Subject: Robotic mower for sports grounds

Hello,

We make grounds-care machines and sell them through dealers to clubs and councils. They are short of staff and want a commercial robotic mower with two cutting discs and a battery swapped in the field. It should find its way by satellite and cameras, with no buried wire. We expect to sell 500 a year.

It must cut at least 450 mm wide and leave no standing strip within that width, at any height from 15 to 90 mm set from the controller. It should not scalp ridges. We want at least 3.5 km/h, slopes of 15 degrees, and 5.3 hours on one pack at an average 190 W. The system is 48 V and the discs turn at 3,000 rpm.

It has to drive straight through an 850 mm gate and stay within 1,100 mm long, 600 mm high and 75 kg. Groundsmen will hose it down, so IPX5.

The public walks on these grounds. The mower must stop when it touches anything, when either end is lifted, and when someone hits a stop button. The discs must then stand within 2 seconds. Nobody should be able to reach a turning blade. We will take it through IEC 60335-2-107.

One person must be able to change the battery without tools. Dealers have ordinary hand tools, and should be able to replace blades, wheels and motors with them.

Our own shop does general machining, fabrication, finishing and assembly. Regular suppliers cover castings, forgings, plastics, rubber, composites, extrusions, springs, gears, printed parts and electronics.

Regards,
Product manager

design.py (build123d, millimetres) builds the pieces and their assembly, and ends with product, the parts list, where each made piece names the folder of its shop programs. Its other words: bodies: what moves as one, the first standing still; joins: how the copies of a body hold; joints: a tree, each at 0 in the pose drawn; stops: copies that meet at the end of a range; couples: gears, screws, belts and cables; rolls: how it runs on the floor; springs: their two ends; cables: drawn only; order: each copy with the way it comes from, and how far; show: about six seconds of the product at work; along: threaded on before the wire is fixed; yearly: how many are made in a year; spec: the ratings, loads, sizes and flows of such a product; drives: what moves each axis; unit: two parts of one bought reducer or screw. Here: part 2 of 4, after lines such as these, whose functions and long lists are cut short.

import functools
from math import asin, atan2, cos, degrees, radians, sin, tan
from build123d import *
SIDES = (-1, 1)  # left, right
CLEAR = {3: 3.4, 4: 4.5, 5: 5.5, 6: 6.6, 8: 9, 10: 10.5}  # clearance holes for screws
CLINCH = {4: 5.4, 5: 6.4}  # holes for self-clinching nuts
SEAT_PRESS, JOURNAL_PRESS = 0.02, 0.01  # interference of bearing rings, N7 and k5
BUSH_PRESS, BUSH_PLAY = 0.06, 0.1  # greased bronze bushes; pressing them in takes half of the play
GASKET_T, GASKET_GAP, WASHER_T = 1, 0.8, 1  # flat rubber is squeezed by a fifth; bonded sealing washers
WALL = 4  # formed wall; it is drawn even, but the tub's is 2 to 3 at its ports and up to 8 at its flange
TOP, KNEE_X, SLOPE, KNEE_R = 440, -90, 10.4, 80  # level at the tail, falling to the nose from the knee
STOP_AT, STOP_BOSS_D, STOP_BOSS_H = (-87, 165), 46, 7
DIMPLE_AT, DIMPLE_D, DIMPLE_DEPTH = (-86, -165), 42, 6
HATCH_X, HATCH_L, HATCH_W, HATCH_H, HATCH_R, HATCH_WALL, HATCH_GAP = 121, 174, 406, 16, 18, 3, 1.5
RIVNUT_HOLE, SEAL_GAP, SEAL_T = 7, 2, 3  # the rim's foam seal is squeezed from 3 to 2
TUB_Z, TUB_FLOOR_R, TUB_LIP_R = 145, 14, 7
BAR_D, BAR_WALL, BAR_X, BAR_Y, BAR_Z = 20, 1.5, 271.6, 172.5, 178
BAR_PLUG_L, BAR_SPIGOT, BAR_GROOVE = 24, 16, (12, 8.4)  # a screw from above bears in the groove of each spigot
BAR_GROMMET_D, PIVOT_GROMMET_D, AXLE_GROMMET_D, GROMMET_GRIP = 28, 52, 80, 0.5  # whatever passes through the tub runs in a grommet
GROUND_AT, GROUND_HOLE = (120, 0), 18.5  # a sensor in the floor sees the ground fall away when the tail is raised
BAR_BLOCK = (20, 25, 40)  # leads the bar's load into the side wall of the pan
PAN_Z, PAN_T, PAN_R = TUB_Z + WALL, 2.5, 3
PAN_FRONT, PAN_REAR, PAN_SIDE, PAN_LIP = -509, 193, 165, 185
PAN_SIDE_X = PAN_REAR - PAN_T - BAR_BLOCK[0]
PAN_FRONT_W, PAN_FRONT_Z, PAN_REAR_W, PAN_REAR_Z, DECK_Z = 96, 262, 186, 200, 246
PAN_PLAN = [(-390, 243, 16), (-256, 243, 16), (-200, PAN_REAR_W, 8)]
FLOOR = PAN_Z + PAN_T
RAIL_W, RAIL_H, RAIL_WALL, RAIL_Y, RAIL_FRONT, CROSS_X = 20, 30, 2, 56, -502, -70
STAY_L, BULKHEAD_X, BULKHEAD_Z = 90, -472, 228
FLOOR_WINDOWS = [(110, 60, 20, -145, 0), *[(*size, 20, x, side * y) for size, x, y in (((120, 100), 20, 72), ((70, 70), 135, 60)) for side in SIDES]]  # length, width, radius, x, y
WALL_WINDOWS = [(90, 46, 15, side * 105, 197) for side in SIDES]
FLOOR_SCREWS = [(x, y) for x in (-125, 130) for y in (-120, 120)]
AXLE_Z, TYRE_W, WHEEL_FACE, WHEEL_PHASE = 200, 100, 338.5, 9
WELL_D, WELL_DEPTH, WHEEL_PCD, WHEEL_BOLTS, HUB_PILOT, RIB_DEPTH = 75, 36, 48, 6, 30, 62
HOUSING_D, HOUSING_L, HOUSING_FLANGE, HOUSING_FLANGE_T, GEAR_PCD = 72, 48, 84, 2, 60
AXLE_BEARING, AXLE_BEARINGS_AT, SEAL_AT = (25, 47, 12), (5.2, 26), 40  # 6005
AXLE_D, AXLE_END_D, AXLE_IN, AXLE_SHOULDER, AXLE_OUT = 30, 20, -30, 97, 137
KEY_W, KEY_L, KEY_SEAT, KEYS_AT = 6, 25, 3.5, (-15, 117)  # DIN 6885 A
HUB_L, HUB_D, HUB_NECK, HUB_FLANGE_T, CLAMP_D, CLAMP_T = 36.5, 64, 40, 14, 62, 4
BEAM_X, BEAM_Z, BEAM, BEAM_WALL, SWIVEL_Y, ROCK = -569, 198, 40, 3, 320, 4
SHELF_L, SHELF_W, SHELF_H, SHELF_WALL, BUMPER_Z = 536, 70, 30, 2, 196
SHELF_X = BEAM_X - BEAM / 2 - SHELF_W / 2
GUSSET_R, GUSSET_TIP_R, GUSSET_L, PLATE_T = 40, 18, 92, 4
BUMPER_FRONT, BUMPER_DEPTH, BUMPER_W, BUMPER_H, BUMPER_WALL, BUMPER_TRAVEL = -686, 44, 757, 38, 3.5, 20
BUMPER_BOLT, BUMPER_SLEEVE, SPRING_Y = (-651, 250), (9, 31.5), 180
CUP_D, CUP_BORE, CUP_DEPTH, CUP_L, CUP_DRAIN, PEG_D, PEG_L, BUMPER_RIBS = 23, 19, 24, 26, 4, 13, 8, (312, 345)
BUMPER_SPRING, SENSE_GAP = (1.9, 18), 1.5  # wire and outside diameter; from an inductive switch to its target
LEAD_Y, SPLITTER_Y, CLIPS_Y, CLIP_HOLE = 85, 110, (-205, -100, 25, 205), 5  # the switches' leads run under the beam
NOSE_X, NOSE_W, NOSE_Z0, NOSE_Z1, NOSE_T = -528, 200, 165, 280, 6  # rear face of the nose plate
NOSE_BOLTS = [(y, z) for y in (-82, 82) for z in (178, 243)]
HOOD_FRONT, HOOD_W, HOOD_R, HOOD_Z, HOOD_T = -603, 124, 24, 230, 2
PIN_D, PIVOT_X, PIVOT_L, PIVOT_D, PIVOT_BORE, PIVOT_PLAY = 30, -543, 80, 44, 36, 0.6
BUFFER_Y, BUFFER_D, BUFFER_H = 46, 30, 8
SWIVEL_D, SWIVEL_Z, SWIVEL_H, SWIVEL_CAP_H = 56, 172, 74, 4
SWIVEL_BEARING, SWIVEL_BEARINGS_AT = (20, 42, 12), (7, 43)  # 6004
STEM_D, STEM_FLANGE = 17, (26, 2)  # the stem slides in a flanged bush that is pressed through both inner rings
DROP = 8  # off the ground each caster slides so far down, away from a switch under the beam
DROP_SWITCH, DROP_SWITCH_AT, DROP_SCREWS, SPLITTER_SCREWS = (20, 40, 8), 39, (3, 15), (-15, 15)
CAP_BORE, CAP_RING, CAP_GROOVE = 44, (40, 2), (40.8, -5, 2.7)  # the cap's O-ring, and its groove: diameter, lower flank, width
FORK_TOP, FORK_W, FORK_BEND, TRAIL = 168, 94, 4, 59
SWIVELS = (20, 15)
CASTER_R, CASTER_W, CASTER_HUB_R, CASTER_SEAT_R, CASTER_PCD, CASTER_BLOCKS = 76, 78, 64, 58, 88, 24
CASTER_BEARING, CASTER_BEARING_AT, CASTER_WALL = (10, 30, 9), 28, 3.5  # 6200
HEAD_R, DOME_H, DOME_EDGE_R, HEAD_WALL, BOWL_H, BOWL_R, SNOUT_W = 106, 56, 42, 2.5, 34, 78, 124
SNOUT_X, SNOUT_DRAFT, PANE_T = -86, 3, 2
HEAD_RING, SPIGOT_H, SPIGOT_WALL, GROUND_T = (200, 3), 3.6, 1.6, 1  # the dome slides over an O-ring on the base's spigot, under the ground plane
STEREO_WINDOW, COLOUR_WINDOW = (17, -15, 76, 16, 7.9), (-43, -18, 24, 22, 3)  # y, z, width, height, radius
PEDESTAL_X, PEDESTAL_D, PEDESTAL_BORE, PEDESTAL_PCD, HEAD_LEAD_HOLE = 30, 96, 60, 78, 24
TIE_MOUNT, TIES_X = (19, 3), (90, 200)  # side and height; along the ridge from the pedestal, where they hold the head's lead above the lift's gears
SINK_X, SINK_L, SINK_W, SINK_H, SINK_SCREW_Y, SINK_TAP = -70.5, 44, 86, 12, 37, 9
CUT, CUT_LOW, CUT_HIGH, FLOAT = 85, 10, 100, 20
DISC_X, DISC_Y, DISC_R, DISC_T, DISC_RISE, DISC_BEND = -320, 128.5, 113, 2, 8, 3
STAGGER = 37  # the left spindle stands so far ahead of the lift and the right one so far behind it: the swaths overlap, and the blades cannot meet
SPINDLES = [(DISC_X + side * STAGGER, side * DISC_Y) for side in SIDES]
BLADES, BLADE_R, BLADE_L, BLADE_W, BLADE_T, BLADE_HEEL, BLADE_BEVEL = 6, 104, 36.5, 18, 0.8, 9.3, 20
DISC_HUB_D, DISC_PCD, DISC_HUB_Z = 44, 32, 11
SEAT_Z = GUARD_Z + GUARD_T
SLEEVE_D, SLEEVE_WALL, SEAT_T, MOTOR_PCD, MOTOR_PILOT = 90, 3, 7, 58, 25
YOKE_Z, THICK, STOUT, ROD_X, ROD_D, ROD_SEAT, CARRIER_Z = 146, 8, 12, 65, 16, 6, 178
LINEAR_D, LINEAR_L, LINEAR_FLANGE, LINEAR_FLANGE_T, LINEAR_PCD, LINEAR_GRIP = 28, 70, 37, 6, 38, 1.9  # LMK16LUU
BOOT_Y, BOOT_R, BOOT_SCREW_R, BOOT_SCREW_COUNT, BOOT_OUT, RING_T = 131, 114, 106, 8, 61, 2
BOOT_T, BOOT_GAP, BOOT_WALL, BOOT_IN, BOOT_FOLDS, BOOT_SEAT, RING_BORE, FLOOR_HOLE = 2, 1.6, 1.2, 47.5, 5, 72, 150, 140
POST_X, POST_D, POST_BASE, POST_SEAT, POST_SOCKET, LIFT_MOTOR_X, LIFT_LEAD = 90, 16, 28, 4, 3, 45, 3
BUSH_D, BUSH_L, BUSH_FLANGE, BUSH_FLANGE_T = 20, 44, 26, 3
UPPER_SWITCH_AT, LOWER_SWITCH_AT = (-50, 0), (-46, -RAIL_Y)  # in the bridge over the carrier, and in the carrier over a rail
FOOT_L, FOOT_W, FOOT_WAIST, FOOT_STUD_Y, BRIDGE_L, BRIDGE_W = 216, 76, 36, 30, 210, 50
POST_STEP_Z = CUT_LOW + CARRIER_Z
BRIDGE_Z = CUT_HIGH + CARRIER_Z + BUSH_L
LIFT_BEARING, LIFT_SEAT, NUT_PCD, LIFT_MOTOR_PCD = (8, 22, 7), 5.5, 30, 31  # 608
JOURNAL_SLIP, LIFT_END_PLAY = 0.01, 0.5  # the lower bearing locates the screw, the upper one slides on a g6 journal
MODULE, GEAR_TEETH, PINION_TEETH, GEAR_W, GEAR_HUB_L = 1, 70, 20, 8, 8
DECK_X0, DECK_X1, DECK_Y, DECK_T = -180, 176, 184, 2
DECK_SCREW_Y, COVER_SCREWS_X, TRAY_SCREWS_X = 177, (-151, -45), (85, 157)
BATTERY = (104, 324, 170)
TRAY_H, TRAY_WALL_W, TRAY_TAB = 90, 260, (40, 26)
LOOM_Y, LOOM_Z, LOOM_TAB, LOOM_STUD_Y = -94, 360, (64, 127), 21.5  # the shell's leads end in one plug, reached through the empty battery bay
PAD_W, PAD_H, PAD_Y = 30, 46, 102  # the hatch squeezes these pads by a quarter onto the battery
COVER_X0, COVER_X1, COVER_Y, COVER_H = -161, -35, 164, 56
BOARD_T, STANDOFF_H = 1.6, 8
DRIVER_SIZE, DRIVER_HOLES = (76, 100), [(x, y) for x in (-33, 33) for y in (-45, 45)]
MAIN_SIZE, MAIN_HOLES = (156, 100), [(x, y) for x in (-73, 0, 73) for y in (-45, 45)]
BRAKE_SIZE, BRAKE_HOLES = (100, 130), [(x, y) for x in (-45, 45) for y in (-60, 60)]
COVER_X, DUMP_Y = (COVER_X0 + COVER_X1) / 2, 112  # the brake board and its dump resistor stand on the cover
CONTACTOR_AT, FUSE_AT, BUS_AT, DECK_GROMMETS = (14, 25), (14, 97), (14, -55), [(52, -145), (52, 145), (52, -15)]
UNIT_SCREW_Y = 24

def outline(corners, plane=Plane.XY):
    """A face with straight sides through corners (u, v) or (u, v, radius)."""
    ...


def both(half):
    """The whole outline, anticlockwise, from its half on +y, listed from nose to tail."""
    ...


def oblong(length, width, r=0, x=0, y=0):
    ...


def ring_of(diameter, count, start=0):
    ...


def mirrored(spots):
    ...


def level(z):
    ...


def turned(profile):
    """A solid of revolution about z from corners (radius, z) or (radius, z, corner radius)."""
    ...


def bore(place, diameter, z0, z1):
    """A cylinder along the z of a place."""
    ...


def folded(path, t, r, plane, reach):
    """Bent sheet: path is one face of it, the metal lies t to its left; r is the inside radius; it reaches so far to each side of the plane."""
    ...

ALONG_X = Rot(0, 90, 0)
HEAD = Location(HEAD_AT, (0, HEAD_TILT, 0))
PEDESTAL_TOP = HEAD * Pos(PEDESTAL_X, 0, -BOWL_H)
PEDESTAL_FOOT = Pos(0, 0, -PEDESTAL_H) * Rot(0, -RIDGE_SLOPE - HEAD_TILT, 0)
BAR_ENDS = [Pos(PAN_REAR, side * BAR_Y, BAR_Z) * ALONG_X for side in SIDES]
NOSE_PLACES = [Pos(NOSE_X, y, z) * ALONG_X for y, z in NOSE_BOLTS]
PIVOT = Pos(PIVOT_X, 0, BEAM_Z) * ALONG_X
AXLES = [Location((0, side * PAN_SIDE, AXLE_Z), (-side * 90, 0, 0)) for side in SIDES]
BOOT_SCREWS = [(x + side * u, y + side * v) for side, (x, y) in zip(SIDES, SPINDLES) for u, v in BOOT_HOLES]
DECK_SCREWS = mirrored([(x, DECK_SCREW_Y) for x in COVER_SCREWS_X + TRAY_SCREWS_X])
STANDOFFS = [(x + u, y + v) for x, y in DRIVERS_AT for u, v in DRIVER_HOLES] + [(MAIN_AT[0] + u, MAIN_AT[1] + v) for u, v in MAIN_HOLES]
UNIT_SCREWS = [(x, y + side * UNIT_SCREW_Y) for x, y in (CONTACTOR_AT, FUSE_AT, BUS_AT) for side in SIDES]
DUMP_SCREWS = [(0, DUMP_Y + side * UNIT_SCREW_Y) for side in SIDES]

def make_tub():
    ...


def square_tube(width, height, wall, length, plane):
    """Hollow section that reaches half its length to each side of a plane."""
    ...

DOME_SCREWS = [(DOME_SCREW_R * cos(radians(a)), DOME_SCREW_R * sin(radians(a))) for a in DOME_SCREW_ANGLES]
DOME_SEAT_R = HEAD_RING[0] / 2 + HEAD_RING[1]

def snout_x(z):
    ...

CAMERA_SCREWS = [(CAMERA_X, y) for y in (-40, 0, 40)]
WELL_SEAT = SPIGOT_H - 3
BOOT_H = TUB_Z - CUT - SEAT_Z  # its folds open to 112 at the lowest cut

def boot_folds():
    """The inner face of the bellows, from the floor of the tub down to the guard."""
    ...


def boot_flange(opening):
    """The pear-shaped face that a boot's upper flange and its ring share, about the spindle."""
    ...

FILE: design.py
def make_boot():
    """A bellows: the ring clamps its upper flange to the tub, the guard its lower one to the motor's seat."""
    with BuildPart() as boot:
        with BuildPart(mode=Mode.PRIVATE) as strip:
            add(folded(boot_folds(), BOOT_WALL, BOOT_WALL / 2, Plane.XZ.offset(1), 1))
        revolve(strip.faces().sort_by(Axis.Y)[-1], Axis.Z)
        extrude(boot_flange(FLOOR_HOLE), -BOOT_T)
        add(Pos(0, 0, -BOOT_H) * sleeve(BOOT_SEAT + 0.4, SLEEVE_D + 2, BOOT_T))
    return boot.part


def make_boot_ring():
    with BuildPart() as ring:
        extrude(boot_flange(RING_BORE), RING_T)
    return ring.part


# ---- Plain forms that many pieces share

def plate(shape, t, holes=()):
    """A flat piece from its corners or its diameter, with round holes (x, y, diameter)."""
    with BuildPart() as piece:
        with BuildSketch():
            add(outline(shape)) if isinstance(shape, list) else Circle(shape / 2)
            for x, y, d in holes:
                with Locations((x, y)):
                    Circle(d / 2, mode=Mode.SUBTRACT)
        extrude(amount=t)
    return piece.part


def round_piece(outside, inside=()):
    """A turned piece from its outer and inner profiles, both (radius, z) with z rising."""
    inside = list(inside) or [(0, outside[0][1]), (0, outside[-1][1])]
    with BuildPart() as piece:
        with BuildSketch(Plane.XZ):
            add(outline([*outside, *inside[::-1]]))
        revolve(axis=Axis.Z)
    return piece.part


def stepped(z, *steps, edge=0.5):
    """A profile from z upward through steps (diameter, z of its end); a positive edge chamfers a shaft's ends, a negative one a bore's mouths."""
    points = []
    for d, end in steps:
        points += [(d / 2, z), (d / 2, end)]
        z = end
    if edge:
        (r0, z0), (r1, z1) = points[0], points[-1]
        points = [(r0 - edge, z0), (r0, z0 + abs(edge)), *points[1:-1], (r1, z1 - abs(edge)), (r1 - edge, z1)]
    return points


def led_in(profile, d, z, depth, way):
    """Puts a lead-in of 20 degrees on the outer corner of a shaft's step; it runs up (1) or down (-1) the shaft."""
    k = profile.index((d / 2, z))
    return profile[:k] + [(d / 2 - depth, z), (d / 2, z + way * round(depth / tan(radians(20)), 1))][::way] + profile[k + 1:]


def sleeve(bore_d, d, length, edge=0):
    return round_piece(stepped(0, (d, length), edge=edge), stepped(0, (bore_d, length), edge=0))


def with_holes(part, *holes):
    with BuildPart() as piece:
        add(part)
        add(list(holes), mode=Mode.SUBTRACT)
    return piece.part


def sized(spots, d):
    return [(x, y, d) for x, y in spots]


# ---- Frame

FOOT_STUDS = mirrored([(-POST_X, FOOT_STUD_Y), (POST_X, FOOT_STUD_Y)])
STUDS = [(DISC_X + x, y) for x, y in FOOT_STUDS]


def make_pan():
    reach = PAN_R + PAN_T
    floor = [(PAN_FRONT + reach, PAN_FRONT_W), (PAN_FRONT + 16, PAN_FRONT_W), *PAN_PLAN, (-PAN_SIDE_X - 3, PAN_REAR_W), (-PAN_SIDE_X - 3, PAN_SIDE - reach - 2), (-PAN_SIDE_X, PAN_SIDE - reach - 2), (-PAN_SIDE_X, PAN_SIDE - reach),
             (PAN_SIDE_X, PAN_SIDE - reach), (PAN_SIDE_X, PAN_SIDE - reach - 2), (PAN_SIDE_X + 3, PAN_SIDE - reach - 2), (PAN_SIDE_X + 3, PAN_REAR_W), (PAN_REAR - reach, PAN_REAR_W)]
    side = [(PAN_SIDE - reach - 1, PAN_Z), (PAN_SIDE, PAN_Z), (PAN_SIDE, DECK_Z - PAN_T), (PAN_LIP, DECK_Z - PAN_T)]
    with BuildPart() as pan:
        extrude(outline(both(floor), level(PAN_Z)), PAN_T)
        add(folded([(PAN_FRONT, PAN_FRONT_Z), (PAN_FRONT, PAN_Z), (PAN_FRONT + 10, PAN_Z)], PAN_T, PAN_R, Plane.XZ, PAN_FRONT_W))
        add(folded([(PAN_REAR - 10, PAN_Z), (PAN_REAR, PAN_Z), (PAN_REAR, PAN_REAR_Z)], PAN_T, PAN_R, Plane.XZ, PAN_REAR_W))
        wall = folded(side, PAN_T, PAN_R, Plane.YZ, PAN_SIDE_X)
        add([wall, wall.mirror(Plane.XZ)])
        upright = sized(BOOT_SCREWS + FLOOR_SCREWS, CLINCH[4]) + sized(STUDS, 5) + sized(SPINDLES, FLOOR_HOLE) + [(*GROUND_AT, GROUND_HOLE)]
        add([bore(Pos(x, y), d, PAN_Z, FLOOR) for x, y, d in upright] + [bore(Pos(x, y), CLINCH[5], DECK_Z - PAN_T, DECK_Z) for x, y in DECK_SCREWS], mode=Mode.SUBTRACT)
        add([bore(axle * Pos(x, y), d, -PAN_T, 0) for axle in AXLES for x, y, d in sized(ring_of(GEAR_PCD, 4, 45), CLEAR[5]) + [(0, 0, AXLE_BEARING[1] + 0.3)]], mode=Mode.SUBTRACT)
        add([bore(place, CLEAR[8], 0, 30) for place in NOSE_PLACES] + [bore(PIVOT, PIVOT_D + PIVOT_PLAY, 0, 50)] + [bore(end, BAR_SPIGOT + 0.6, -PAN_T, 0) for end in BAR_ENDS], mode=Mode.SUBTRACT)
        for window in FLOOR_WINDOWS:
            extrude(outline(oblong(*window), level(PAN_Z)), PAN_T, mode=Mode.SUBTRACT)
        for window in WALL_WINDOWS:
            extrude(outline(oblong(*window), Plane.XZ), PAN_SIDE, both=True, mode=Mode.SUBTRACT)
    return pan.part


RAIL_L, CROSS_L = CROSS_X - RAIL_W / 2 - RAIL_FRONT, 2 * (PAN_SIDE - PAN_T - PAN_R) - 2
RAIL_X = RAIL_FRONT + RAIL_L / 2
RAIL_HOLES = [(x - RAIL_X, 0, 11) for x, y in BOOT_SCREWS if abs(y - RAIL_Y) < RAIL_W / 2]  # over the nuts of a boot ring


def make_rail():
    with BuildPart() as rail:
        add(square_tube(RAIL_W, RAIL_H, RAIL_WALL, RAIL_L, Plane.YZ))
        add([bore(Pos(x, y), d, -RAIL_H, 0) for x, y, d in RAIL_HOLES], mode=Mode.SUBTRACT)
    return rail.part


def make_cross_rail():
    with BuildPart() as rail:
        add(square_tube(RAIL_W, RAIL_H, RAIL_WALL, CROSS_L, Plane.XZ))
    return rail.part


def make_stay():
    height = PAN_FRONT_Z - FLOOR - RAIL_H - 6
    return plate([(0, 0), (STAY_L, 0), (STAY_L, 8), (10, height), (0, height)], PAN_T)


def make_bulkhead():
    """It holds the tail of the pivot's boss, so that a blow on a caster goes into the floor as a couple."""
    half = [(RAIL_Y - RAIL_W / 2 - 0.5, FLOOR), (RAIL_Y - RAIL_W / 2 - 0.5, FLOOR + RAIL_H), (RAIL_Y - PAN_T / 2, FLOOR + RAIL_H), (RAIL_Y - PAN_T / 2, BULKHEAD_Z)]
    return plate([(y, z - BEAM_Z) for y, z in half + [(-y, z) for y, z in half[::-1]]], PLATE_T, [(0, 0, PIVOT_D + PIVOT_PLAY)])


def make_nose_plate():
    return plate(oblong(NOSE_W, NOSE_Z1 - NOSE_Z0, 8, 0, (NOSE_Z0 + NOSE_Z1) / 2 - BEAM_Z), NOSE_T, [(y, z - BEAM_Z, CLEAR[8]) for y, z in NOSE_BOLTS] + [(0, 0, PIVOT_D + 0.2)])


def make_bar_block():
    depth, width, height = BAR_BLOCK
    return with_holes(plate(oblong(depth, width), height), bore(Pos(0, 0, height / 2) * ALONG_X, BAR_SPIGOT + 0.2, -depth, depth), bore(Pos(), 8, height / 2, height))


def make_hood_floor():
    depth, half = NOSE_X - NOSE_T - HOOD_FRONT, HOOD_W / 2 - HOOD_T
    return plate(both([(HOOD_T, half, HOOD_R - HOOD_T), (depth, half)]), NOSE_T, sized(mirrored([(BEAM_X - HOOD_FRONT, BUFFER_Y)]), 6))


PIVOT_PROFILES = stepped(0, (PIVOT_D, PIVOT_L), edge=1), stepped(0, (PIVOT_BORE, PIVOT_L), edge=-0.5)
PIVOT_BUSH_PROFILES = stepped(0, (PIVOT_D - 2, 2), (PIVOT_BORE + BUSH_PRESS, 20), edge=0.4), stepped(0, (PIN_D, 20), edge=-0.4)
PIN_FRONT, PIN_COLLAR = BEAM_X - BEAM / 2, 38
PIN_L = PIVOT_X + PIVOT_L + 2.3 - PIN_FRONT
PIN_PROFILE = stepped(0, (PIN_D, BEAM), (PIN_COLLAR, PIVOT_X - 2.2 - PIN_FRONT), (PIN_D - BUSH_PLAY, PIN_L), edge=1)
SPACER_PROFILES = stepped(0, (BAR_D, PAN_FRONT - NOSE_X)), stepped(0, (CLEAR[8], PAN_FRONT - NOSE_X), edge=0)
BAR_PLUG_PROFILE = stepped(-PAN_T - BAR_BLOCK[0], (BAR_SPIGOT, 0), (BAR_D - 2 * BAR_WALL - 0.1, BAR_PLUG_L), edge=1.5)
BAR_GROOVE_AT = -PAN_T - (BAR_BLOCK[0] + BAR_GROOVE[1]) / 2


def make_pivot_boss():
    return round_piece(*PIVOT_PROFILES)


def make_pivot_bush():
    return round_piece(*PIVOT_BUSH_PROFILES)


def make_pivot_pin():
    return with_holes(round_piece(PIN_PROFILE), bore(Pos(), 8, PIN_L - 22, PIN_L))


def make_pivot_washer():
    return plate(PIN_COLLAR, PLATE_T, [(0, 0, CLEAR[8])])


def make_nose_spacer():
    return round_piece(*SPACER_PROFILES)


def make_bar_plug():
    return with_holes(round_piece(BAR_PLUG_PROFILE), Pos(0, 0, BAR_GROOVE_AT) * sleeve(BAR_GROOVE[0], BAR_D, BAR_GROOVE[1]))


# ---- Axle units

SHOULDER_AT = AXLE_BEARINGS_AT[0] + AXLE_BEARING[2]
HOUSING_PROFILES = (stepped(0, (HOUSING_D, HOUSING_L - HOUSING_FLANGE_T), (HOUSING_FLANGE, HOUSING_L)),
                    stepped(0, (AXLE_BEARING[1] - SEAT_PRESS, SHOULDER_AT), (42, AXLE_BEARINGS_AT[1]), (AXLE_BEARING[1] - SEAT_PRESS, HOUSING_L), edge=-0.6))
HOUSING_SINK = 9  # depth of the counterbores
JOURNAL = AXLE_BEARING[0] + JOURNAL_PRESS
AXLE_STEPS = stepped(AXLE_IN, (AXLE_END_D - 0.03, 0), (JOURNAL, AXLE_BEARINGS_AT[1] + AXLE_BEARING[2]), (AXLE_D, AXLE_SHOULDER), (AXLE_END_D - 0.03, AXLE_OUT - 1), edge=1)
AXLE_PROFILE = led_in(led_in(AXLE_STEPS, JOURNAL, 0, 0.7, 1), AXLE_D, AXLE_SHOULDER, 1.4, -1)  # for the bearings, and for the seal's lip (DIN 3760)
AXLE_SPACER_PROFILES = stepped(0, (AXLE_D, AXLE_BEARINGS_AT[1] - SHOULDER_AT), edge=0.3), stepped(0, (AXLE_BEARING[0] + 0.5, AXLE_BEARINGS_AT[1] - SHOULDER_AT), edge=0)
CIRCLIP = (23.9, 1.3)  # groove to DIN 471 for a shaft of 25
HUB_PROFILES = stepped(0, (HUB_NECK, HUB_L - HUB_FLANGE_T), (HUB_D, HUB_L), (HUB_PILOT, HUB_L + WALL)), stepped(0, (AXLE_END_D, HUB_L + WALL), edge=-0.6)
KEYWAY_TO = AXLE_END_D / 2 + 2.8


def make_housing():
    spots = [Pos(x, y) for x, y in ring_of(GEAR_PCD, 4, 45)]
    return with_holes(round_piece(*HOUSING_PROFILES), *[bore(p, CLEAR[5], 0, HOUSING_L) for p in spots], *[bore(p, 9.5, HOUSING_L - HOUSING_SINK, HOUSING_L) for p in spots])


def make_axle():
    with BuildPart() as axle:
        add(round_piece(AXLE_PROFILE))
        with Locations((0, 0, AXLE_BEARINGS_AT[0] - CIRCLIP[1])):
            add(sleeve(CIRCLIP[0], AXLE_D, CIRCLIP[1]), mode=Mode.SUBTRACT)
        with BuildSketch(Plane.YZ.offset(AXLE_END_D / 2 - KEY_SEAT)):
            with Locations(*[(0, z) for z in KEYS_AT]):
                SlotOverall(KEY_L, KEY_W, rotation=90)
        extrude(amount=KEY_W, mode=Mode.SUBTRACT)
        with Locations((0, 0, AXLE_OUT - 1)):
            Hole(4, 22)
    return axle.part


def make_axle_spacer():
    return round_piece(*AXLE_SPACER_PROFILES)


def keyway(z0, z1):
    return Solid.extrude(outline(oblong(KEYWAY_TO, KEY_W, 0, KEYWAY_TO / 2), level(z0)), (0, 0, z1 - z0))


def make_hub():
    return with_holes(round_piece(*HUB_PROFILES), keyway(0, HUB_L + WALL), *[bore(Pos(x, y), 6, HUB_L - HUB_FLANGE_T, HUB_L) for x, y in ring_of(WHEEL_PCD, WHEEL_BOLTS)])


def make_wheel_clamp():
    return plate(CLAMP_D, CLAMP_T, sized(ring_of(WHEEL_PCD, WHEEL_BOLTS), CLEAR[6]) + [(0, 0, CLEAR[8])])


# ---- Swivels and bumper fittings

SWIVEL_SHOULDER = SWIVEL_BEARINGS_AT[0] + SWIVEL_BEARING[2], SWIVEL_BEARINGS_AT[1]
SWIVEL_SEAT = SWIVEL_BEARING[1] - SEAT_PRESS
SWIVEL_OUTSIDE, SWIVEL_NOTCH = stepped(0, (SWIVEL_D, SWIVEL_H)), (DROP_SWITCH[0] + 1, BEAM_Z - BEAM / 2 + 0.2 - SWIVEL_Z)
STEM_STUD, STEM_CLIP = 24, (16.2, 1.1)  # groove to DIN 471 for a shaft of 17
STEM_BUSH_L = SWIVEL_BEARINGS_AT[1] + SWIVEL_BEARING[2] - SWIVEL_BEARINGS_AT[0] + 1
STEM_BUSH_PROFILES = stepped(-STEM_FLANGE[1], (STEM_FLANGE[0], 0), (SWIVEL_BEARING[0] + 0.012, STEM_BUSH_L), edge=0.5), stepped(-STEM_FLANGE[1], (STEM_D, STEM_BUSH_L), edge=-0.4)
STEM_BUSH_AT = SWIVEL_Z + SWIVEL_BEARINGS_AT[0] - FORK_TOP
STEM_SEAT, STEM_CLIP_AT = STEM_BUSH_AT - STEM_FLANGE[1], STEM_BUSH_AT + STEM_BUSH_L + DROP
STEM_PROFILE = stepped(-STEM_STUD, (12, 0), (30, STEM_SEAT), (STEM_D - 0.1, STEM_CLIP_AT + 4.1), edge=1)  # 0.1 of play, some of it lost when the bush is pressed in
SWIVEL_CAP_PROFILES = stepped(-7, (CAP_BORE + 0.08, 0), (SWIVEL_D - 2, SWIVEL_CAP_H), edge=0.8), [(17, -7), (17, 1), (0, 1), (0, SWIVEL_CAP_H)]
WHEEL_RING_L = FORK_W / 2 - PLATE_T - CASTER_BEARING_AT - CASTER_BEARING[2]
WHEEL_RING_PROFILES = stepped(0, (15, WHEEL_RING_L), edge=0.3), stepped(0, (10.2, WHEEL_RING_L), edge=0)
WHEEL_SLEEVE_PROFILES = stepped(0, (15, 2 * CASTER_BEARING_AT), edge=0.3), stepped(0, (10.2, 2 * CASTER_BEARING_AT), edge=0)

BUMPER_SLEEVE_PROFILES = stepped(0, BUMPER_SLEEVE, edge=0.3), stepped(0, (6.2, BUMPER_SLEEVE[1]), edge=0)
CUP_PROFILES = stepped(-CUP_L, (CUP_D - 1, -4), (CUP_D + 0.06, 0), (CUP_D + 2, 1), edge=0.3), stepped(-CUP_L, (CUP_DRAIN, 1 - CUP_DEPTH), (CUP_BORE, 1), edge=0)
SHELF_FRONT = SHELF_X - SHELF_W / 2
BUMPER_SPRING_L = SHELF_FRONT - 1 + CUP_DEPTH - BUMPER_FRONT - BUMPER_WALL


def swivel_bore(seat):
    """Two bearing seats behind lead-ins."""
    low, high, cone = SWIVEL_BEARINGS_AT[0] - 1, SWIVEL_BEARINGS_AT[1] + SWIVEL_BEARING[2] + 2, (CAP_BORE - seat) / 2
    seats = stepped(low + cone, (seat, SWIVEL_SHOULDER[0]), (37, SWIVEL_SHOULDER[1]), (seat, high - cone), edge=0)
    mouths = stepped(0, (CAP_BORE, low), (CAP_BORE, SWIVEL_H), edge=-0.6)
    return [*mouths[:3], *seats, (CAP_BORE / 2, high), *mouths[-2:]]


def make_swivel_tube():
    return with_holes(round_piece(SWIVEL_OUTSIDE, swivel_bore(SWIVEL_SEAT)), brick(SWIVEL_NOTCH[0], SWIVEL_D, 0, SWIVEL_NOTCH[1], 0, 0, SWIVEL_D / 2))


def make_stem():
    return with_holes(round_piece(STEM_PROFILE), Pos(0, 0, STEM_CLIP_AT) * sleeve(STEM_CLIP[0], 20, STEM_CLIP[1]))


def make_stem_bush():
    return round_piece(*STEM_BUSH_PROFILES)


def make_swivel_cap():
    return with_holes(round_piece(*SWIVEL_CAP_PROFILES), Pos(0, 0, CAP_GROOVE[1]) * sleeve(CAP_GROOVE[0], SWIVEL_D, CAP_GROOVE[2]))


def make_caster_ring():
    return round_piece(*WHEEL_RING_PROFILES)


def make_caster_sleeve():
    return round_piece(*WHEEL_SLEEVE_PROFILES)


def make_bumper_sleeve():
    return round_piece(*BUMPER_SLEEVE_PROFILES)


def make_spring_cup():
    return round_piece(*CUP_PROFILES)


def make_bumper_spring():
    return sleeve(BUMPER_SPRING[1] - 2 * BUMPER_SPRING[0], BUMPER_SPRING[1], BUMPER_SPRING_L)


# ---- Cutter units

DISC_PATH = [(0, 1 + DISC_RISE), (88, 1 + DISC_RISE), (96, 1), (DISC_R, 1)]  # its underside
DISC_HUB_H = SEAT_Z + 4 - DISC_HUB_Z
DISC_HUB_PROFILES = stepped(0, (DISC_HUB_D, 7.5), (MOTOR_PILOT - 1, DISC_HUB_H)), stepped(0, (10, DISC_HUB_H), edge=-0.4)
SET_SCREW = Location((0, 0, 3.8), (0, 90, 0))
SEAT_PROFILES = stepped(0, (BOOT_SEAT, BOOT_GAP), (SLEEVE_D, 4), (SLEEVE_D - 2 * SLEEVE_WALL - 0.2, SEAT_T)), stepped(0, (MOTOR_PILOT, SEAT_T), edge=-0.4)
SLEEVE_L = YOKE_Z + STOUT - SEAT_Z - 4
ROD_Z, ROD_TOP = YOKE_Z + STOUT - ROD_SEAT, CARRIER_Z + STOUT + LINEAR_L
ROD_PROFILE, ROD_TAP = stepped(0, (ROD_D, ROD_TOP - ROD_Z), edge=0.8), 24
YOKE_PLAN, YOKE_RODS = both([(-ROD_X - 15, 15, 10), (-32, 52, 30), (32, 52, 30), (ROD_X + 15, 15, 10)]), [(-ROD_X, 0), (ROD_X, 0)]
SINK_M8 = 18.2  # countersink for ISO 10642


def make_disc():
    with BuildPart() as disc:
        with BuildPart(mode=Mode.PRIVATE) as strip:
            add(folded(DISC_PATH, DISC_T, DISC_BEND, Plane.XZ.offset(1), 1))
        revolve(strip.faces().sort_by(Axis.Y)[-1], Axis.Z)
        Hole(CLEAR[5] / 2)
        with PolarLocations(DISC_PCD / 2, 3, 60):
            Hole(CLEAR[4] / 2)
        with PolarLocations(BLADE_R, BLADES):
            Hole(2.1)
    return disc.part


def make_blade():
    land, run = BLADE_W / 2, BLADE_T / tan(radians(BLADE_BEVEL))
    with BuildPart() as blade:
        with BuildSketch(Plane.YZ.offset(-BLADE_HEEL)):
            Polygon((-land, 0), (land, 0), (land - run, BLADE_T), (run - land, BLADE_T), align=None)
        extrude(amount=BLADE_L)
        Hole(3.15)
    return blade.part


def make_disc_hub():
    return with_holes(round_piece(*DISC_HUB_PROFILES), bore(SET_SCREW, 4, 0, DISC_HUB_D), *[bore(Pos(x, y), 4, 0, 7.5) for x, y in ring_of(DISC_PCD, 3, 60)])


def make_motor_seat():
    return with_holes(round_piece(*SEAT_PROFILES), *[bore(Pos(x, y), CLEAR[4], 0, SEAT_T) for x, y in ring_of(MOTOR_PCD, 4, 45)])


def make_cutter_sleeve():
    return sleeve(SLEEVE_D - 2 * SLEEVE_WALL, SLEEVE_D, SLEEVE_L)


def socket_for(spot, d, floor):
    """In a stout plate: the pocket that a rod stands in, and the countersunk hole for its screw."""
    return Pos(*spot) * turned([(0, 0), (SINK_M8 / 2, 0), (CLEAR[8] / 2, (SINK_M8 - CLEAR[8]) / 2), (CLEAR[8] / 2, floor), (d / 2, floor), (d / 2, STOUT), (0, STOUT)])


def make_yoke():
    return with_holes(plate(YOKE_PLAN, STOUT, [(0, 0, SLEEVE_D + 0.3)]), *[socket_for(spot, ROD_D + 0.02, STOUT - ROD_SEAT) for spot in YOKE_RODS])


def make_float_rod():
    length = ROD_TOP - ROD_Z
    return with_holes(round_piece(ROD_PROFILE), bore(Pos(), 8, 0, ROD_TAP), bore(Pos(), 8, length - ROD_TAP, length))


def make_rod_cap():
    return plate(LINEAR_D - 2, PAN_T, [(0, 0, CLEAR[8])])


# ---- Lift

FOOT_TOP = FLOOR + STOUT
POST_TOP = BRIDGE_Z + POST_SOCKET - FOOT_TOP
POST_PROFILE = stepped(-POST_SEAT, (POST_D - 0.03, 0), (POST_BASE, POST_STEP_Z - FOOT_TOP), (POST_D - BUSH_PLAY, POST_TOP), edge=0.6)
BUSH_PROFILES = stepped(0, (BUSH_D + BUSH_PRESS, STOUT), (BUSH_FLANGE, STOUT + BUSH_FLANGE_T), (BUSH_D, BUSH_L), edge=0.4), stepped(0, (POST_D, BUSH_L), edge=-0.4)
POSTS, ROD_HOLES = [(-POST_X, 0), (POST_X, 0)], [(x + side * STAGGER, side * DISC_Y) for side in SIDES for x, _ in YOKE_RODS]
LINEAR_HOLES = ring_of(LINEAR_PCD, 4, 45)
LINEAR_SCREWS = [(x + u, y + v) for x, y in ROD_HOLES for u, v in LINEAR_HOLES]  # each bearing is set to its rod before these are tightened
FOOT_PLAN = both([(-FOOT_L / 2, FOOT_W / 2, 8), (18 - POST_X, FOOT_W / 2, 8), (40 - POST_X, FOOT_WAIST / 2, 8), (POST_X - 40, FOOT_WAIST / 2, 8), (POST_X - 18, FOOT_W / 2, 8), (FOOT_L / 2, FOOT_W / 2, 8)])
LIFT_MOTOR_SCREWS = [(LIFT_MOTOR_X + x, y) for x, y in ring_of(LIFT_MOTOR_PCD, 4, 45)]
NUT_SCREWS = ring_of(NUT_PCD, 4, 45)
GEAR_SET = Location((0, 0, GEAR_W + GEAR_HUB_L / 2), (0, 90, 0))


def make_carrier():
    reach = LINEAR_FLANGE / 2 + 2
    root = [(-POST_X - 16, 18, 10), (-56, 40, 20)]
    prong = [(-56, 85, 20), (-ROD_X - reach, DISC_Y - reach, 14), (-ROD_X - reach, DISC_Y + reach, 8), (reach - ROD_X, DISC_Y + reach, 8), (-32, DISC_Y - SLEEVE_D / 2 - 2, 24)]
    arm = root + [(STAGGER + x, y, r) for x, y, r in prong[1:]] + [(STAGGER - x, y, r) for x, y, r in prong[::-1]] + [(-x, y, r) for x, y, r in root[::-1]]
    holes = sized(POSTS, BUSH_D) + sized(ROD_HOLES, ROD_D + 2) + sized(LINEAR_SCREWS, 4) + sized(NUT_SCREWS, CLEAR[4]) + [(*LOWER_SWITCH_AT, 8), (0, 0, 22.3), (LIFT_MOTOR_X, 0, 41)]
    return plate((arm + [(-x, -y, r) for x, y, r in arm])[::-1], STOUT, holes)


def make_guide_bush():
    return round_piece(*BUSH_PROFILES)


def make_lift_foot():
    seat = bore(Pos(), LIFT_BEARING[1] - SEAT_PRESS, STOUT - LIFT_SEAT, STOUT)
    return with_holes(plate(FOOT_PLAN, STOUT, sized(FOOT_STUDS, CLEAR[5]) + [(0, 0, 17)]), seat, *[socket_for(spot, POST_D, STOUT - POST_SEAT - 0.5) for spot in POSTS])


def make_bridge():
    holes = sized(POSTS, CLEAR[6]) + sized(LIFT_MOTOR_SCREWS, CLEAR[3]) + [(0, 0, 17), (LIFT_MOTOR_X, 0, 12.1), (*UPPER_SWITCH_AT, 8)]
    return with_holes(plate(oblong(BRIDGE_L, BRIDGE_W, 12), THICK, holes), bore(Pos(), LIFT_BEARING[1] - SEAT_PRESS, 0, LIFT_SEAT), *[bore(Pos(x, y), POST_D, 0, POST_SOCKET) for x, y in POSTS])


def make_post():
    return with_holes(round_piece(POST_PROFILE), bore(Pos(0, 0, -POST_SEAT), 8, 0, ROD_TAP), bore(Pos(), 6, POST_TOP - 16, POST_TOP))


BACKLASH = 0.1


def spur(teeth):
    """An involute gear's face, with a tooth on +x."""
    pitch, angle = MODULE * teeth / 2, radians(20)
    base, root, tip = pitch * cos(angle), pitch - 1.25 * MODULE, pitch + MODULE
    roll = lambda r: (max(r * r / base / base - 1, 0)) ** 0.5
    half = lambda r: (3.14159 * MODULE / 2 - BACKLASH) / 2 / pitch + tan(angle) - angle - roll(r) + atan2(roll(r), 1)
    start, edges = max(base, root), []
    for k in range(teeth):
        at = lambda r, side, n=k: Vector(r, 0).rotate(Axis.Z, 360 * n / teeth + side * degrees(half(r)))
        for side in SIDES:
            edges.append(Edge.make_three_point_arc(at(start, side), at((start + tip) / 2, side), at(tip, side)))
            edges += [Edge.make_line(at(root, side), at(start, side))] if start > root else []
        edges += [Edge.make_line(at(tip, -1), at(tip, 1)), Edge.make_line(at(root, 1), at(root, -1, k + 1))]
    return Face(Wire(edges))


def gear_blank(teeth, hub_d, bore_d):
    return stepped(0, (MODULE * (teeth + 2), GEAR_W), (hub_d, GEAR_W + GEAR_HUB_L), edge=0), stepped(0, (bore_d, GEAR_W + GEAR_HUB_L), edge=0)


GEAR_HUB, PINION_HUB = (22, 8), (16, 6)  # diameter, bore


def make_gear(teeth, hub_d, bore_d):
    with BuildPart() as gear:
        extrude(spur(teeth), GEAR_W, dir=(0, 0, 1))
        with Locations((0, 0, GEAR_W)):
            Cylinder(hub_d / 2, GEAR_HUB_L, align=(Align.CENTER, Align.CENTER, Align.MIN))
        Hole(bore_d / 2)
        add(bore(GEAR_SET, 4, 0, hub_d), mode=Mode.SUBTRACT)
    return gear.part


def make_lift_gear():
    return make_gear(GEAR_TEETH, *GEAR_HUB)


def make_lift_pinion():
    return make_gear(PINION_TEETH, *PINION_HUB)


# ---- Deck, battery tray, cover, boards and the head's plates

DECK_TOP = DECK_Z + DECK_T
GROMMET_HOLE = 18


def make_deck():
    holes = sized(DECK_SCREWS, CLEAR[5]) + sized(STANDOFFS, 4.2) + sized(UNIT_SCREWS, CLINCH[4]) + sized(DECK_GROMMETS, GROMMET_HOLE) + [(HATCH_X, y, 70) for y in (-100, 0, 100)]
    return plate(oblong(DECK_X1 - DECK_X0, 2 * DECK_Y, 6, (DECK_X0 + DECK_X1) / 2), DECK_T, holes)


TRAY_X, TRAY_Y = BATTERY[0] / 2 + 1.5 + DECK_T, BATTERY[1] / 2 + 1.5 + DECK_T


def make_tray():
    reach, tab = 2 * DECK_T, TRAY_TAB[0] / 2
    side = [(TRAY_X - reach, TRAY_WALL_W / 2), (TRAY_X - reach - 2, TRAY_WALL_W / 2), (TRAY_X - reach - 2, DECK_Y, 4), (tab + 3, DECK_Y, 4), (tab + 3, TRAY_Y - reach - 2), (tab, TRAY_Y - reach - 2), (tab, TRAY_Y - reach)]
    half = [(-c[0], *c[1:]) for c in side] + side[::-1]
    with BuildPart() as tray:
        extrude(outline(both(half)), DECK_T)
        add(folded([(-TRAY_X, TRAY_H), (-TRAY_X, 0), (TRAY_X, 0), (TRAY_X, TRAY_H)], DECK_T, DECK_T, Plane.XZ, TRAY_WALL_W / 2))
        add(folded([(-TRAY_Y, TRAY_TAB[1]), (-TRAY_Y, 0), (TRAY_Y, 0), (TRAY_Y, TRAY_TAB[1])], DECK_T, DECK_T, Plane.YZ, tab))
        extrude(outline(oblong(LOOM_TAB[0], LOOM_TAB[1] - 20, 6, LOOM_Y, LOOM_TAB[1] / 2 + 10), Plane.YZ.offset(-TRAY_X)), DECK_T)
        add([bore(Pos(-TRAY_X, LOOM_Y + side * LOOM_STUD_Y, LOOM_Z - DECK_TOP) * ALONG_X, 5, 0, DECK_T) for side in SIDES], mode=Mode.SUBTRACT)
        with Locations(*mirrored([(x - HATCH_X, DECK_SCREW_Y) for x in TRAY_SCREWS_X])):
            Hole(CLEAR[5] / 2)
    return tray.part


def make_board_cover():
    path = [(DECK_Y, DECK_T), (COVER_Y, DECK_T), (COVER_Y, COVER_H), (-COVER_Y, COVER_H), (-COVER_Y, DECK_T), (-DECK_Y, DECK_T)]
    with BuildPart() as cover:
        add(folded(path, DECK_T, DECK_T, Plane.YZ, (COVER_X1 - COVER_X0) / 2))
        with Locations(*mirrored([(x - COVER_X, DECK_SCREW_Y) for x in COVER_SCREWS_X])):
            Hole(CLEAR[5] / 2)
        add([bore(Pos(x, y), d, 0, COVER_H) for x, y, d in sized(BRAKE_HOLES, 4.2) + sized(DUMP_SCREWS, CLINCH[4])], mode=Mode.SUBTRACT)
    return cover.part


def make_driver_board():
    return plate(oblong(*DRIVER_SIZE, 2), BOARD_T, sized(DRIVER_HOLES, 3.2))


def make_main_board():
    return plate(oblong(*MAIN_SIZE, 2), BOARD_T, sized(MAIN_HOLES, 3.2))


def make_brake_board():
    return plate(oblong(*BRAKE_SIZE, 2), BOARD_T, sized(BRAKE_HOLES, 3.2))


ANTENNA_SCREWS = mirrored([(0, 34)])


def make_ground_plane():
    return plate(2 * DOME_SEAT_R - 1, GROUND_T, sized(DOME_SCREWS, 3.9) + sized(ANTENNA_SCREWS, CLEAR[3]) + [(50, 0, 14)])


def make_pedestal_gasket():
    return plate(PEDESTAL_D, GASKET_T, sized(ring_of(PEDESTAL_PCD, 4), CLEAR[4]) + [(0, 0, PEDESTAL_BORE)])


def make_thermal_pad():
    return plate(oblong(SINK_L, SINK_W, 1), GASKET_T, sized(mirrored([(0, SINK_SCREW_Y)]), CLEAR[3]))


def make_battery_pad():
    return plate(oblong(PAD_W, PAD_W), PAD_H)


# ---- Bought parts, to their catalogue sizes

def hexagon(flats, z0, z1):
    return Solid.extrude(outline(ring_of(flats / cos(radians(30)), 6), level(z0)), (0, 0, z1 - z0))


def brick(length, width, z0, z1, r=0, x=0, y=0):
    return Solid.extrude(outline(oblong(length, width, r, x, y), level(z0)), (0, 0, z1 - z0))


def joined(*solids):
    with BuildPart() as piece:
        add(list(solids))
    return piece.part


def rod(z, *steps):
    return round_piece(stepped(z, *steps, edge=0))


def make_cap_screw(d, length):  # ISO 4762
    head = {3: 5.5, 4: 7, 5: 8.5, 6: 10, 8: 13}[d]
    return with_holes(round_piece(stepped(-length, (d, 0), (head, d), edge=d / 10)), hexagon(0.8 * d, 0.45 * d, d))


def make_button_screw(d, length):  # ISO 7380
    crown_of = [(0, -length), (d / 2, -length), (d / 2, 0), (0.95 * d, 0), (0.95 * d, 0.2 * d, 0.1 * d), (0.4 * d, 0.55 * d), (0, 0.55 * d)]
    return with_holes(turned(crown_of), hexagon(0.6 * d, 0.2 * d, d))


def make_countersunk_screw(d, length):  # ISO 10642
    return with_holes(round_piece([(d / 2, -length), (d / 2, -0.62 * d), (1.12 * d, 0)]), hexagon(0.65 * d, -0.4 * d, 0))


def make_nut(d, flats, height, collar=0):
    return with_holes(joined(hexagon(flats, 0, height), rod(0, (0.9 * flats, height + collar))), bore(Pos(), d, 0, height + collar))


def make_set_screw(length):  # ISO 4026 M4
    return with_holes(rod(-length, (4, 0)), hexagon(2, -2, 0))


def make_clinch_nut(d, body):
    return round_piece(stepped(-0.9, (CLINCH[d], 0), (body, 2), edge=0), stepped(-0.9, (d, 2), edge=0))


def make_rivet_nut(head):  # M5, closed end, as set in a wall of 4; its head is the spacer for a seal
    return with_holes(rod(-12, (RIVNUT_HOLE, 0), (10, head)), bore(Pos(), 5, -11, head))


def make_latch():
    return joined(rod(-14, (5, 0), (13, 3)), Solid.extrude(outline([(-6, 2), (6, 2), (5, 13, 3), (-5, 13, 3)], Plane.XZ.offset(-2)), (0, -4, 0)))


def make_bearing(size, inner_d):
    """Inner and outer ring."""
    return sleeve(size[0], inner_d, size[2]), sleeve(inner_d + 0.2, size[1], size[2])


def make_grommet(hole, panel, bore_d):
    return round_piece(stepped(-panel - 1.5, (hole + 4, -panel), (hole, 0), (hole + 4, 1.5), edge=0), stepped(-panel - 1.5, (bore_d, 1.5), edge=0))


def make_port_grommet(hole, tube):
    """Its sprung lip closes on any wall from 1 to 4, and its web follows a tube that lies 1.5 off the middle."""
    r, grip = hole / 2, tube / 2 - GROMMET_GRIP
    return turned([(r - 1.5, -WALL - 2), (r + 3, -WALL - 1), (r + 3, -WALL), (r, -WALL), (r, 0), (r + 3, 0), (r + 3, 1.5), (grip, 1.5), (grip, 0), (r - 1.5, -1)])


def make_circlip(groove, d, t):
    return with_holes(sleeve(groove, d, t), brick(8, 3, 0, t, 0, d / 2 - 1))


def make_linear_bearing():
    flange = brick(LINEAR_FLANGE, LINEAR_FLANGE, 0, LINEAR_FLANGE_T, 5)
    holes = [bore(Pos(x, y), d, z, LINEAR_FLANGE_T) for x, y in LINEAR_HOLES for d, z in ((CLEAR[4], 0), (7.5, LINEAR_GRIP))]
    return with_holes(joined(flange, rod(0, (LINEAR_D, LINEAR_L))), bore(Pos(), ROD_D + 0.04, 0, LINEAR_L), *holes)


def make_key():
    with BuildPart() as key:
        with BuildSketch(Plane.YZ):
            SlotOverall(KEY_L - 0.1, KEY_W, rotation=90)
        extrude(amount=KEY_W)
    return key.part


def make_gearmotor():  # planetary size 72: pilot 47, four M5 on a circle of 60, hollow shaft 20
    body = rod(-156, (64, -130), (70, -78), (72, 0), (AXLE_BEARING[1] - 0.06, 5))
    return with_holes(body, bore(Pos(), 36.2, -32, 5), *[bore(Pos(x, y), 5, -12, 0) for x, y in ring_of(GEAR_PCD, 4, 45)])


def make_gearmotor_output():
    return with_holes(sleeve(AXLE_END_D, 36, 33), keyway(0, 33))


def make_cutter_motor():  # pilot 25, four M4 on a circle of 58
    return with_holes(rod(-2, (MOTOR_PILOT - 0.04, 0), (76, 58), (50, 66)), bore(Pos(), 12.2, -2, 50), *[bore(Pos(x, y), 4, 0, 9) for x, y in ring_of(MOTOR_PCD, 4, 45)])


def make_cutter_shaft():
    return with_holes(rod(0.5, (9.97, DISC_HUB_H), (12, 68)), bore(Pos(), 5, 0, 13), brick(2, 10, 0, DISC_HUB_H - 4, 0, 5.3))


def make_lift_motor():  # size 37: pilot 12, four M3 on a circle of 31, shaft 6 with a flat
    return with_holes(rod(-66, (34, -26), (37, 0), (12, 4)), bore(Pos(), 6.2, -10, 4), *[bore(Pos(x, y), 3, -7, 0) for x, y in ring_of(LIFT_MOTOR_PCD, 4, 45)])


GEAR_Z = BRIDGE_Z + THICK + 4
SCREW_Z0, SCREW_Z1 = FOOT_TOP - LIFT_SEAT + LIFT_BEARING[2], BRIDGE_Z + LIFT_SEAT - LIFT_BEARING[2]


def flatted(shaft, d, top):
    return with_holes(shaft, brick(2, d, top - GEAR_HUB_L, top, 0, d / 2 + 0.5))


def make_lift_shaft():
    top = GEAR_Z + GEAR_W + GEAR_HUB_L - BRIDGE_Z
    return flatted(rod(-9.5, (5.97, top)), 6, top)


def make_lead_screw():  # Tr 12 x 3, with its ends turned by the supplier
    top = GEAR_Z + GEAR_W + GEAR_HUB_L - SCREW_Z0
    return flatted(rod(-LIFT_BEARING[2], (8 + JOURNAL_PRESS / 2, 0), (12, SCREW_Z1 - SCREW_Z0 - LIFT_END_PLAY), (8 - JOURNAL_SLIP, SCREW_Z1 - SCREW_Z0 + 7), (7.97, top)), 8, top)


def make_lead_nut():
    return with_holes(rod(-6, (38, 0), (22, 20)), bore(Pos(), 12.1, -6, 20), *[bore(Pos(x, y), 4, -6, 0) for x, y in NUT_SCREWS])


def make_switch(length):  # M8 x 1; it senses with the face at z = 0
    return rod(-length, (8, 0))


UNIT_GRIP, CLIP_DROP = 5, 6.5


def make_beam_unit(width, length, height, screws):
    """Drop switch or splitter: it hangs under z = 0 on two sunk screws."""
    return with_holes(brick(width, length, -height, 0, 2), *[bore(Pos(0, y), d, -height, z) for y in screws for d, z in ((CLEAR[3], 0), (6, -UNIT_GRIP))])


def make_cable_clip():
    eye = Pos(0, 0, -CLIP_DROP) * Rot(90, 0, 0)
    r, top = CLIP_HOLE / 2, BEAM_WALL + 0.1
    arrow = turned([(0, -2), (5, -2), (5, 0), (r - 0.1, 0), (r - 0.1, top), (r + 0.35, top), (r - 1, top + 3), (0, top + 3)])
    return with_holes(joined(arrow, bore(eye, 10.5, -2.5, 2.5)), bore(eye, 7.5, -6, 6), brick(2.2, 8, 0, top + 3))


def make_tie_mount():
    """A self-adhesive plate that hangs under z = 0, with its tie drawn round the lead."""
    side, height = TIE_MOUNT
    eye = Pos(0, 0, -CLIP_DROP) * ALONG_X
    return with_holes(joined(brick(side, side, -height, 0, 2), bore(eye, 8, -2, 2)), bore(eye, 5.2, -3, 3))


def make_battery():
    length, width, height = BATTERY
    with BuildPart() as pack:
        add(brick(length, width, 0, height, 8))
        fillet(pack.edges().group_by(Axis.Z)[-1], 4)
        add(folded([(60, height - 1), (60, height + 24), (-60, height + 24), (-60, height - 1)], 4, 6, Plane.YZ.offset(18), 11))
        add(brick(18, 38, height - 12, height, 2, -26, 60), mode=Mode.SUBTRACT)
    return pack.part


def make_unit(length, height):
    """Contactor, fuse holder, bus block or dump resistor: a body between two lugs."""
    return with_holes(joined(brick(length, 2 * UNIT_SCREW_Y + 12, 0, 3, 4), brick(length, 2 * UNIT_SCREW_Y - 12, 0, height, 3)), *[bore(Pos(0, side * UNIT_SCREW_Y), CLEAR[4], 0, 3) for side in SIDES])


def make_stop_button():
    return turned([(0, -44), (11, -44), (11, 0), (14.5, 0), (14.5, 4), (10, 5), (10, 13), (16, 19), (16, 27, 3), (0, 27)])


def make_panel_fitting(d, height):
    return turned([(0, -22), (11, -22), (11, 0), (d / 2, 0), (d / 2, 3, 1), (d / 2 - 4, 3), (d / 2 - 4, height, 1), (0, height)])


def make_front_socket():
    return joined(rod(-12, (12, 13)), hexagon(17, 0, 3))


def make_front_plug():
    return with_holes(rod(5, (15, 17), (13, 36), (9, 44)), bore(Pos(), 12, 5, 13))


def make_loom_socket():
    """It stands on z = 0, its mouth to +x."""
    body = joined(brick(30, 30, 0, 20, 3), brick(14, 2 * LOOM_STUD_Y + 13, 0, 14, 3))
    return with_holes(body, brick(10, 22, 4, 16, 0, 10), *[bore(Pos(0, side * LOOM_STUD_Y), CLEAR[5], 0, 14) for side in SIDES])


def make_loom_plug():
    return joined(brick(10, 21.8, 4.1, 15.9, 0, 10), brick(26, 28, 2, 20, 3, 28))


def make_rain_sensor():
    return joined(rod(-14, (12, 0), (20, 2)), *[bore(Pos(0, side * 4.5), 3, 1, 5) for side in SIDES])


def make_computer():  # its heat spreader lies, in paste, on the floor of the head
    body = joined(brick(SINK_L - 2, 2 * SINK_SCREW_Y + 10, 0, 3, 3), brick(SINK_L - 2, 2 * SINK_SCREW_Y - 12, 0, 14), brick(84, 52, 12, 24, 2, 23.5))
    return with_holes(body, *[bore(Pos(0, side * SINK_SCREW_Y), CLEAR[3], 0, 3) for side in SIDES])


def make_cameras():  # a stereo pair with its projector, and a colour camera
    lenses = [bore(Pos(0, y, z + BOWL_H - HEAD_WALL) * Rot(0, -90, 0), d, 0, 6.5) for y, z, d in [(y, STEREO_WINDOW[1], 9) for y in (44, 26, 8, -10)] + [(*COLOUR_WINDOW[:2], 12)]]
    return with_holes(joined(brick(8, 104, 0, 24, 2), *lenses), *[bore(Pos(0, y), 3, 0, 6) for x, y in CAMERA_SCREWS])


def make_antenna():
    return with_holes(joined(rod(0, (80, 8)), brick(50, 50, 8, 14, 3), brick(36, 36, 14, 19, 2)), *[bore(Pos(x, y), 3, 0, 6) for x, y in ANTENNA_SCREWS])


# ---- Places

FLIP, ACROSS = Rot(180, 0, 0), Rot(90, 0, 0)
WHEELS = [axle * Rot(0, 0, WHEEL_PHASE) for axle in AXLES]
FACE = WHEEL_FACE - PAN_SIDE
CLAMP_AT = FACE - WELL_DEPTH
FORKS = [Location((BEAM_X, side * SWIVEL_Y, 0), (0, 0, turn)) for side, turn in zip(SIDES, SWIVELS)]
SWIVEL_TUBES = [Location((BEAM_X, side * SWIVEL_Y, 0), (0, 0, 90 + 90 * side)) for side in SIDES]  # y points inward
BEAM_BELLY = BEAM_Z - BEAM / 2
DROP_SWITCHES, SPLITTER = [tube * Pos(0, DROP_SWITCH_AT, BEAM_BELLY) for tube in SWIVEL_TUBES], Pos(BEAM_X, SPLITTER_Y, BEAM_BELLY)
CASTERS = [fork * Location((TRAIL, 0, CASTER_R), (-side * 90, 0, 0)) for fork, side in zip(FORKS, SIDES)]
HUB_HALVES = [caster * turn for caster in CASTERS for turn in (Pos(), Rot(0, 0, 90) * FLIP)]
CASTER_SCREWS = [half * Pos(x, y) for half in HUB_HALVES for x, y in ring_of(CASTER_PCD, 2)]
CUTTERS = [Location((x, y, CUT), (0, 0, 90 - 90 * side)) for side, (x, y) in zip(SIDES, SPINDLES)]
BLADE_PLACES = [cutter * Rot(0, 0, 360 * k / BLADES) * Pos(BLADE_R, 0) for cutter in CUTTERS for k in range(BLADES)]
RODS = [Pos(DISC_X + x, y, CUT) for x, y in ROD_HOLES]
LIFT, CARRIER = Pos(DISC_X, 0), Pos(DISC_X, 0, CUT + CARRIER_Z)

PINION = LIFT * Pos(LIFT_MOTOR_X, 0) * Rot(0, 0, 180 / PINION_TEETH)
CUPS = [Pos(SHELF_FRONT, side * SPRING_Y, BUMPER_Z) * Rot(0, -90, 0) for side in SIDES]
BUMPER_BOLTS = [Pos(x, y, BUMPER_Z) for x, y in mirrored([BUMPER_BOLT])]
SWITCH_Y, SWITCH_L, LONG_SWITCH_L = BUMPER_BOLT[1] + BUMPER_SLEEVE[0] / 2 + SENSE_GAP, 33, 45
BUMPER_SWITCHES = [Location((BUMPER_BOLT[0], side * SWITCH_Y, BUMPER_Z), (side * 90, 0, 0)) for side in SIDES]  # they see the sleeves while the bumper is out
UPPER_SWITCH = LIFT * Pos(*UPPER_SWITCH_AT, CUT_HIGH + CARRIER_Z + STOUT + SENSE_GAP) * FLIP
LOWER_SWITCH = CARRIER * Pos(*LOWER_SWITCH_AT, FLOOR + RAIL_H + SENSE_GAP - POST_STEP_Z) * FLIP
BUMPER_GRIP = BUMPER_H / 2 + (BUMPER_BOLT[0] - BUMPER_FRONT + 2) * tan(radians(0.6))
STOP, RAIN = Pos(*STOP_AT, TOP + STOP_BOSS_H), Pos(*DIMPLE_AT, TOP - DIMPLE_DEPTH)
TIES = [PEDESTAL_TOP * PEDESTAL_FOOT * Pos(x, 0, -WALL) for x in TIES_X]
BOARD_Z, COVER_Z = DECK_Z + STANDOFF_H, DECK_TOP + COVER_H
ON_COVER, LOOM = Pos(COVER_X, 0, COVER_Z), Location((HATCH_X - TRAY_X, LOOM_Y, LOOM_Z), (0, -90, 0))
LOOM_STUDS = mirrored([(0, LOOM_STUD_Y)])
BATTERY_AT = Pos(HATCH_X, 0, DECK_TOP + DECK_T)
HATCH_Z, RING_Z, SQUEEZED = TOP + HATCH_GAP, TUB_Z - BOOT_GAP - RING_T, (GASKET_GAP - GASKET_T) / 2
FLOOR_SEATS = [Pos(x, y, z) * FLIP for spots, z in ((BOOT_SCREWS, RING_Z), (FLOOR_SCREWS, TUB_Z)) for x, y in spots]
CAMERA_SEATS, DOME_SEATS = ([HEAD * Pos(x, y, z) * FLIP for x, y in spots] for spots, z in ((CAMERA_SCREWS, -BOWL_H), (DOME_SCREWS, WELL_SEAT)))
UPRIGHT = Plane((0, 0, 0), (0, 1, 0), (1, 0, 0)).location  # a plate's x across the robot, its y up, its z to the tail
PANES = [HEAD * Pos(snout_x(z), y, z) * Rot(0, -SNOUT_DRAFT, 0) * UPRIGHT for y, z, *_ in (STEREO_WINDOW, COLOUR_WINDOW)]

if __name__ == "__main__":
    cap_m8, sunk_m8 = make_cap_screw(8, 20), make_countersunk_screw(8, 25)
    axle_rings, swivel_rings = make_bearing(AXLE_BEARING, 32), make_bearing(SWIVEL_BEARING, 27)
    caster_rings, lift_rings = make_bearing(CASTER_BEARING, 16.4), make_bearing(LIFT_BEARING, 12.5)
    axle_bearings = [wheel * Pos(0, 0, z) for wheel in WHEELS for z in AXLE_BEARINGS_AT]
    swivel_bearings = [fork * Pos(0, 0, SWIVEL_Z + z) for fork in FORKS for z in SWIVEL_BEARINGS_AT]
    caster_bearings = [half * Pos(0, 0, CASTER_BEARING_AT) for half in HUB_HALVES]
    lift_bearings = [LIFT * Pos(0, 0, z) for z in (SCREW_Z0 - LIFT_BEARING[2], SCREW_Z1)]

    def copies(piece, places):
        return [place * piece for place in places]

    def up(places, z, turn=Pos()):
        return [place * Pos(0, 0, z) * turn for place in places]

    def at(spots, z, turn=Pos(), on=(Pos(),)):
        return [place * Pos(x, y, z) * turn for place in on for x, y in spots]

    assembly = Compound(children=[
        Location() * make_tub(),  # Tub-1
        Location() * make_pan(),  # Frame pan-1
        *copies(make_rail(), at(mirrored([(RAIL_X, RAIL_Y)]), FLOOR + RAIL_H / 2)),  # Frame rail
        Location((CROSS_X, 0, FLOOR + RAIL_H / 2)) * make_cross_rail(),  # Cross rail-1
        *copies(make_stay(), at([(PAN_FRONT + PAN_T, side * RAIL_Y + PAN_T / 2) for side in SIDES], FLOOR + RAIL_H, ACROSS)),  # Frame stay
        Location((BULKHEAD_X, 0, BEAM_Z)) * UPRIGHT * make_bulkhead(),  # Bulkhead-1
        *copies(make_bar_block(), at(mirrored([(PAN_SIDE_X + BAR_BLOCK[0] / 2, BAR_Y)]), BAR_Z - BAR_BLOCK[2] / 2)),  # Bar block
        *copies(make_clinch_nut(4, 7.9), at(BOOT_SCREWS + FLOOR_SCREWS, FLOOR) + at(UNIT_SCREWS, DECK_Z, FLIP) + at(DUMP_SCREWS, -DECK_T, FLIP, [ON_COVER])),  # Clinch nut M4
        *copies(make_clinch_nut(5, 8.7), at(DECK_SCREWS, DECK_Z - PAN_T, FLIP)),  # Clinch nut M5
        *copies(rod(0, (5, 25)), at(STUDS, PAN_Z) + at(LOOM_STUDS, -DECK_T, on=[LOOM])),  # Stud
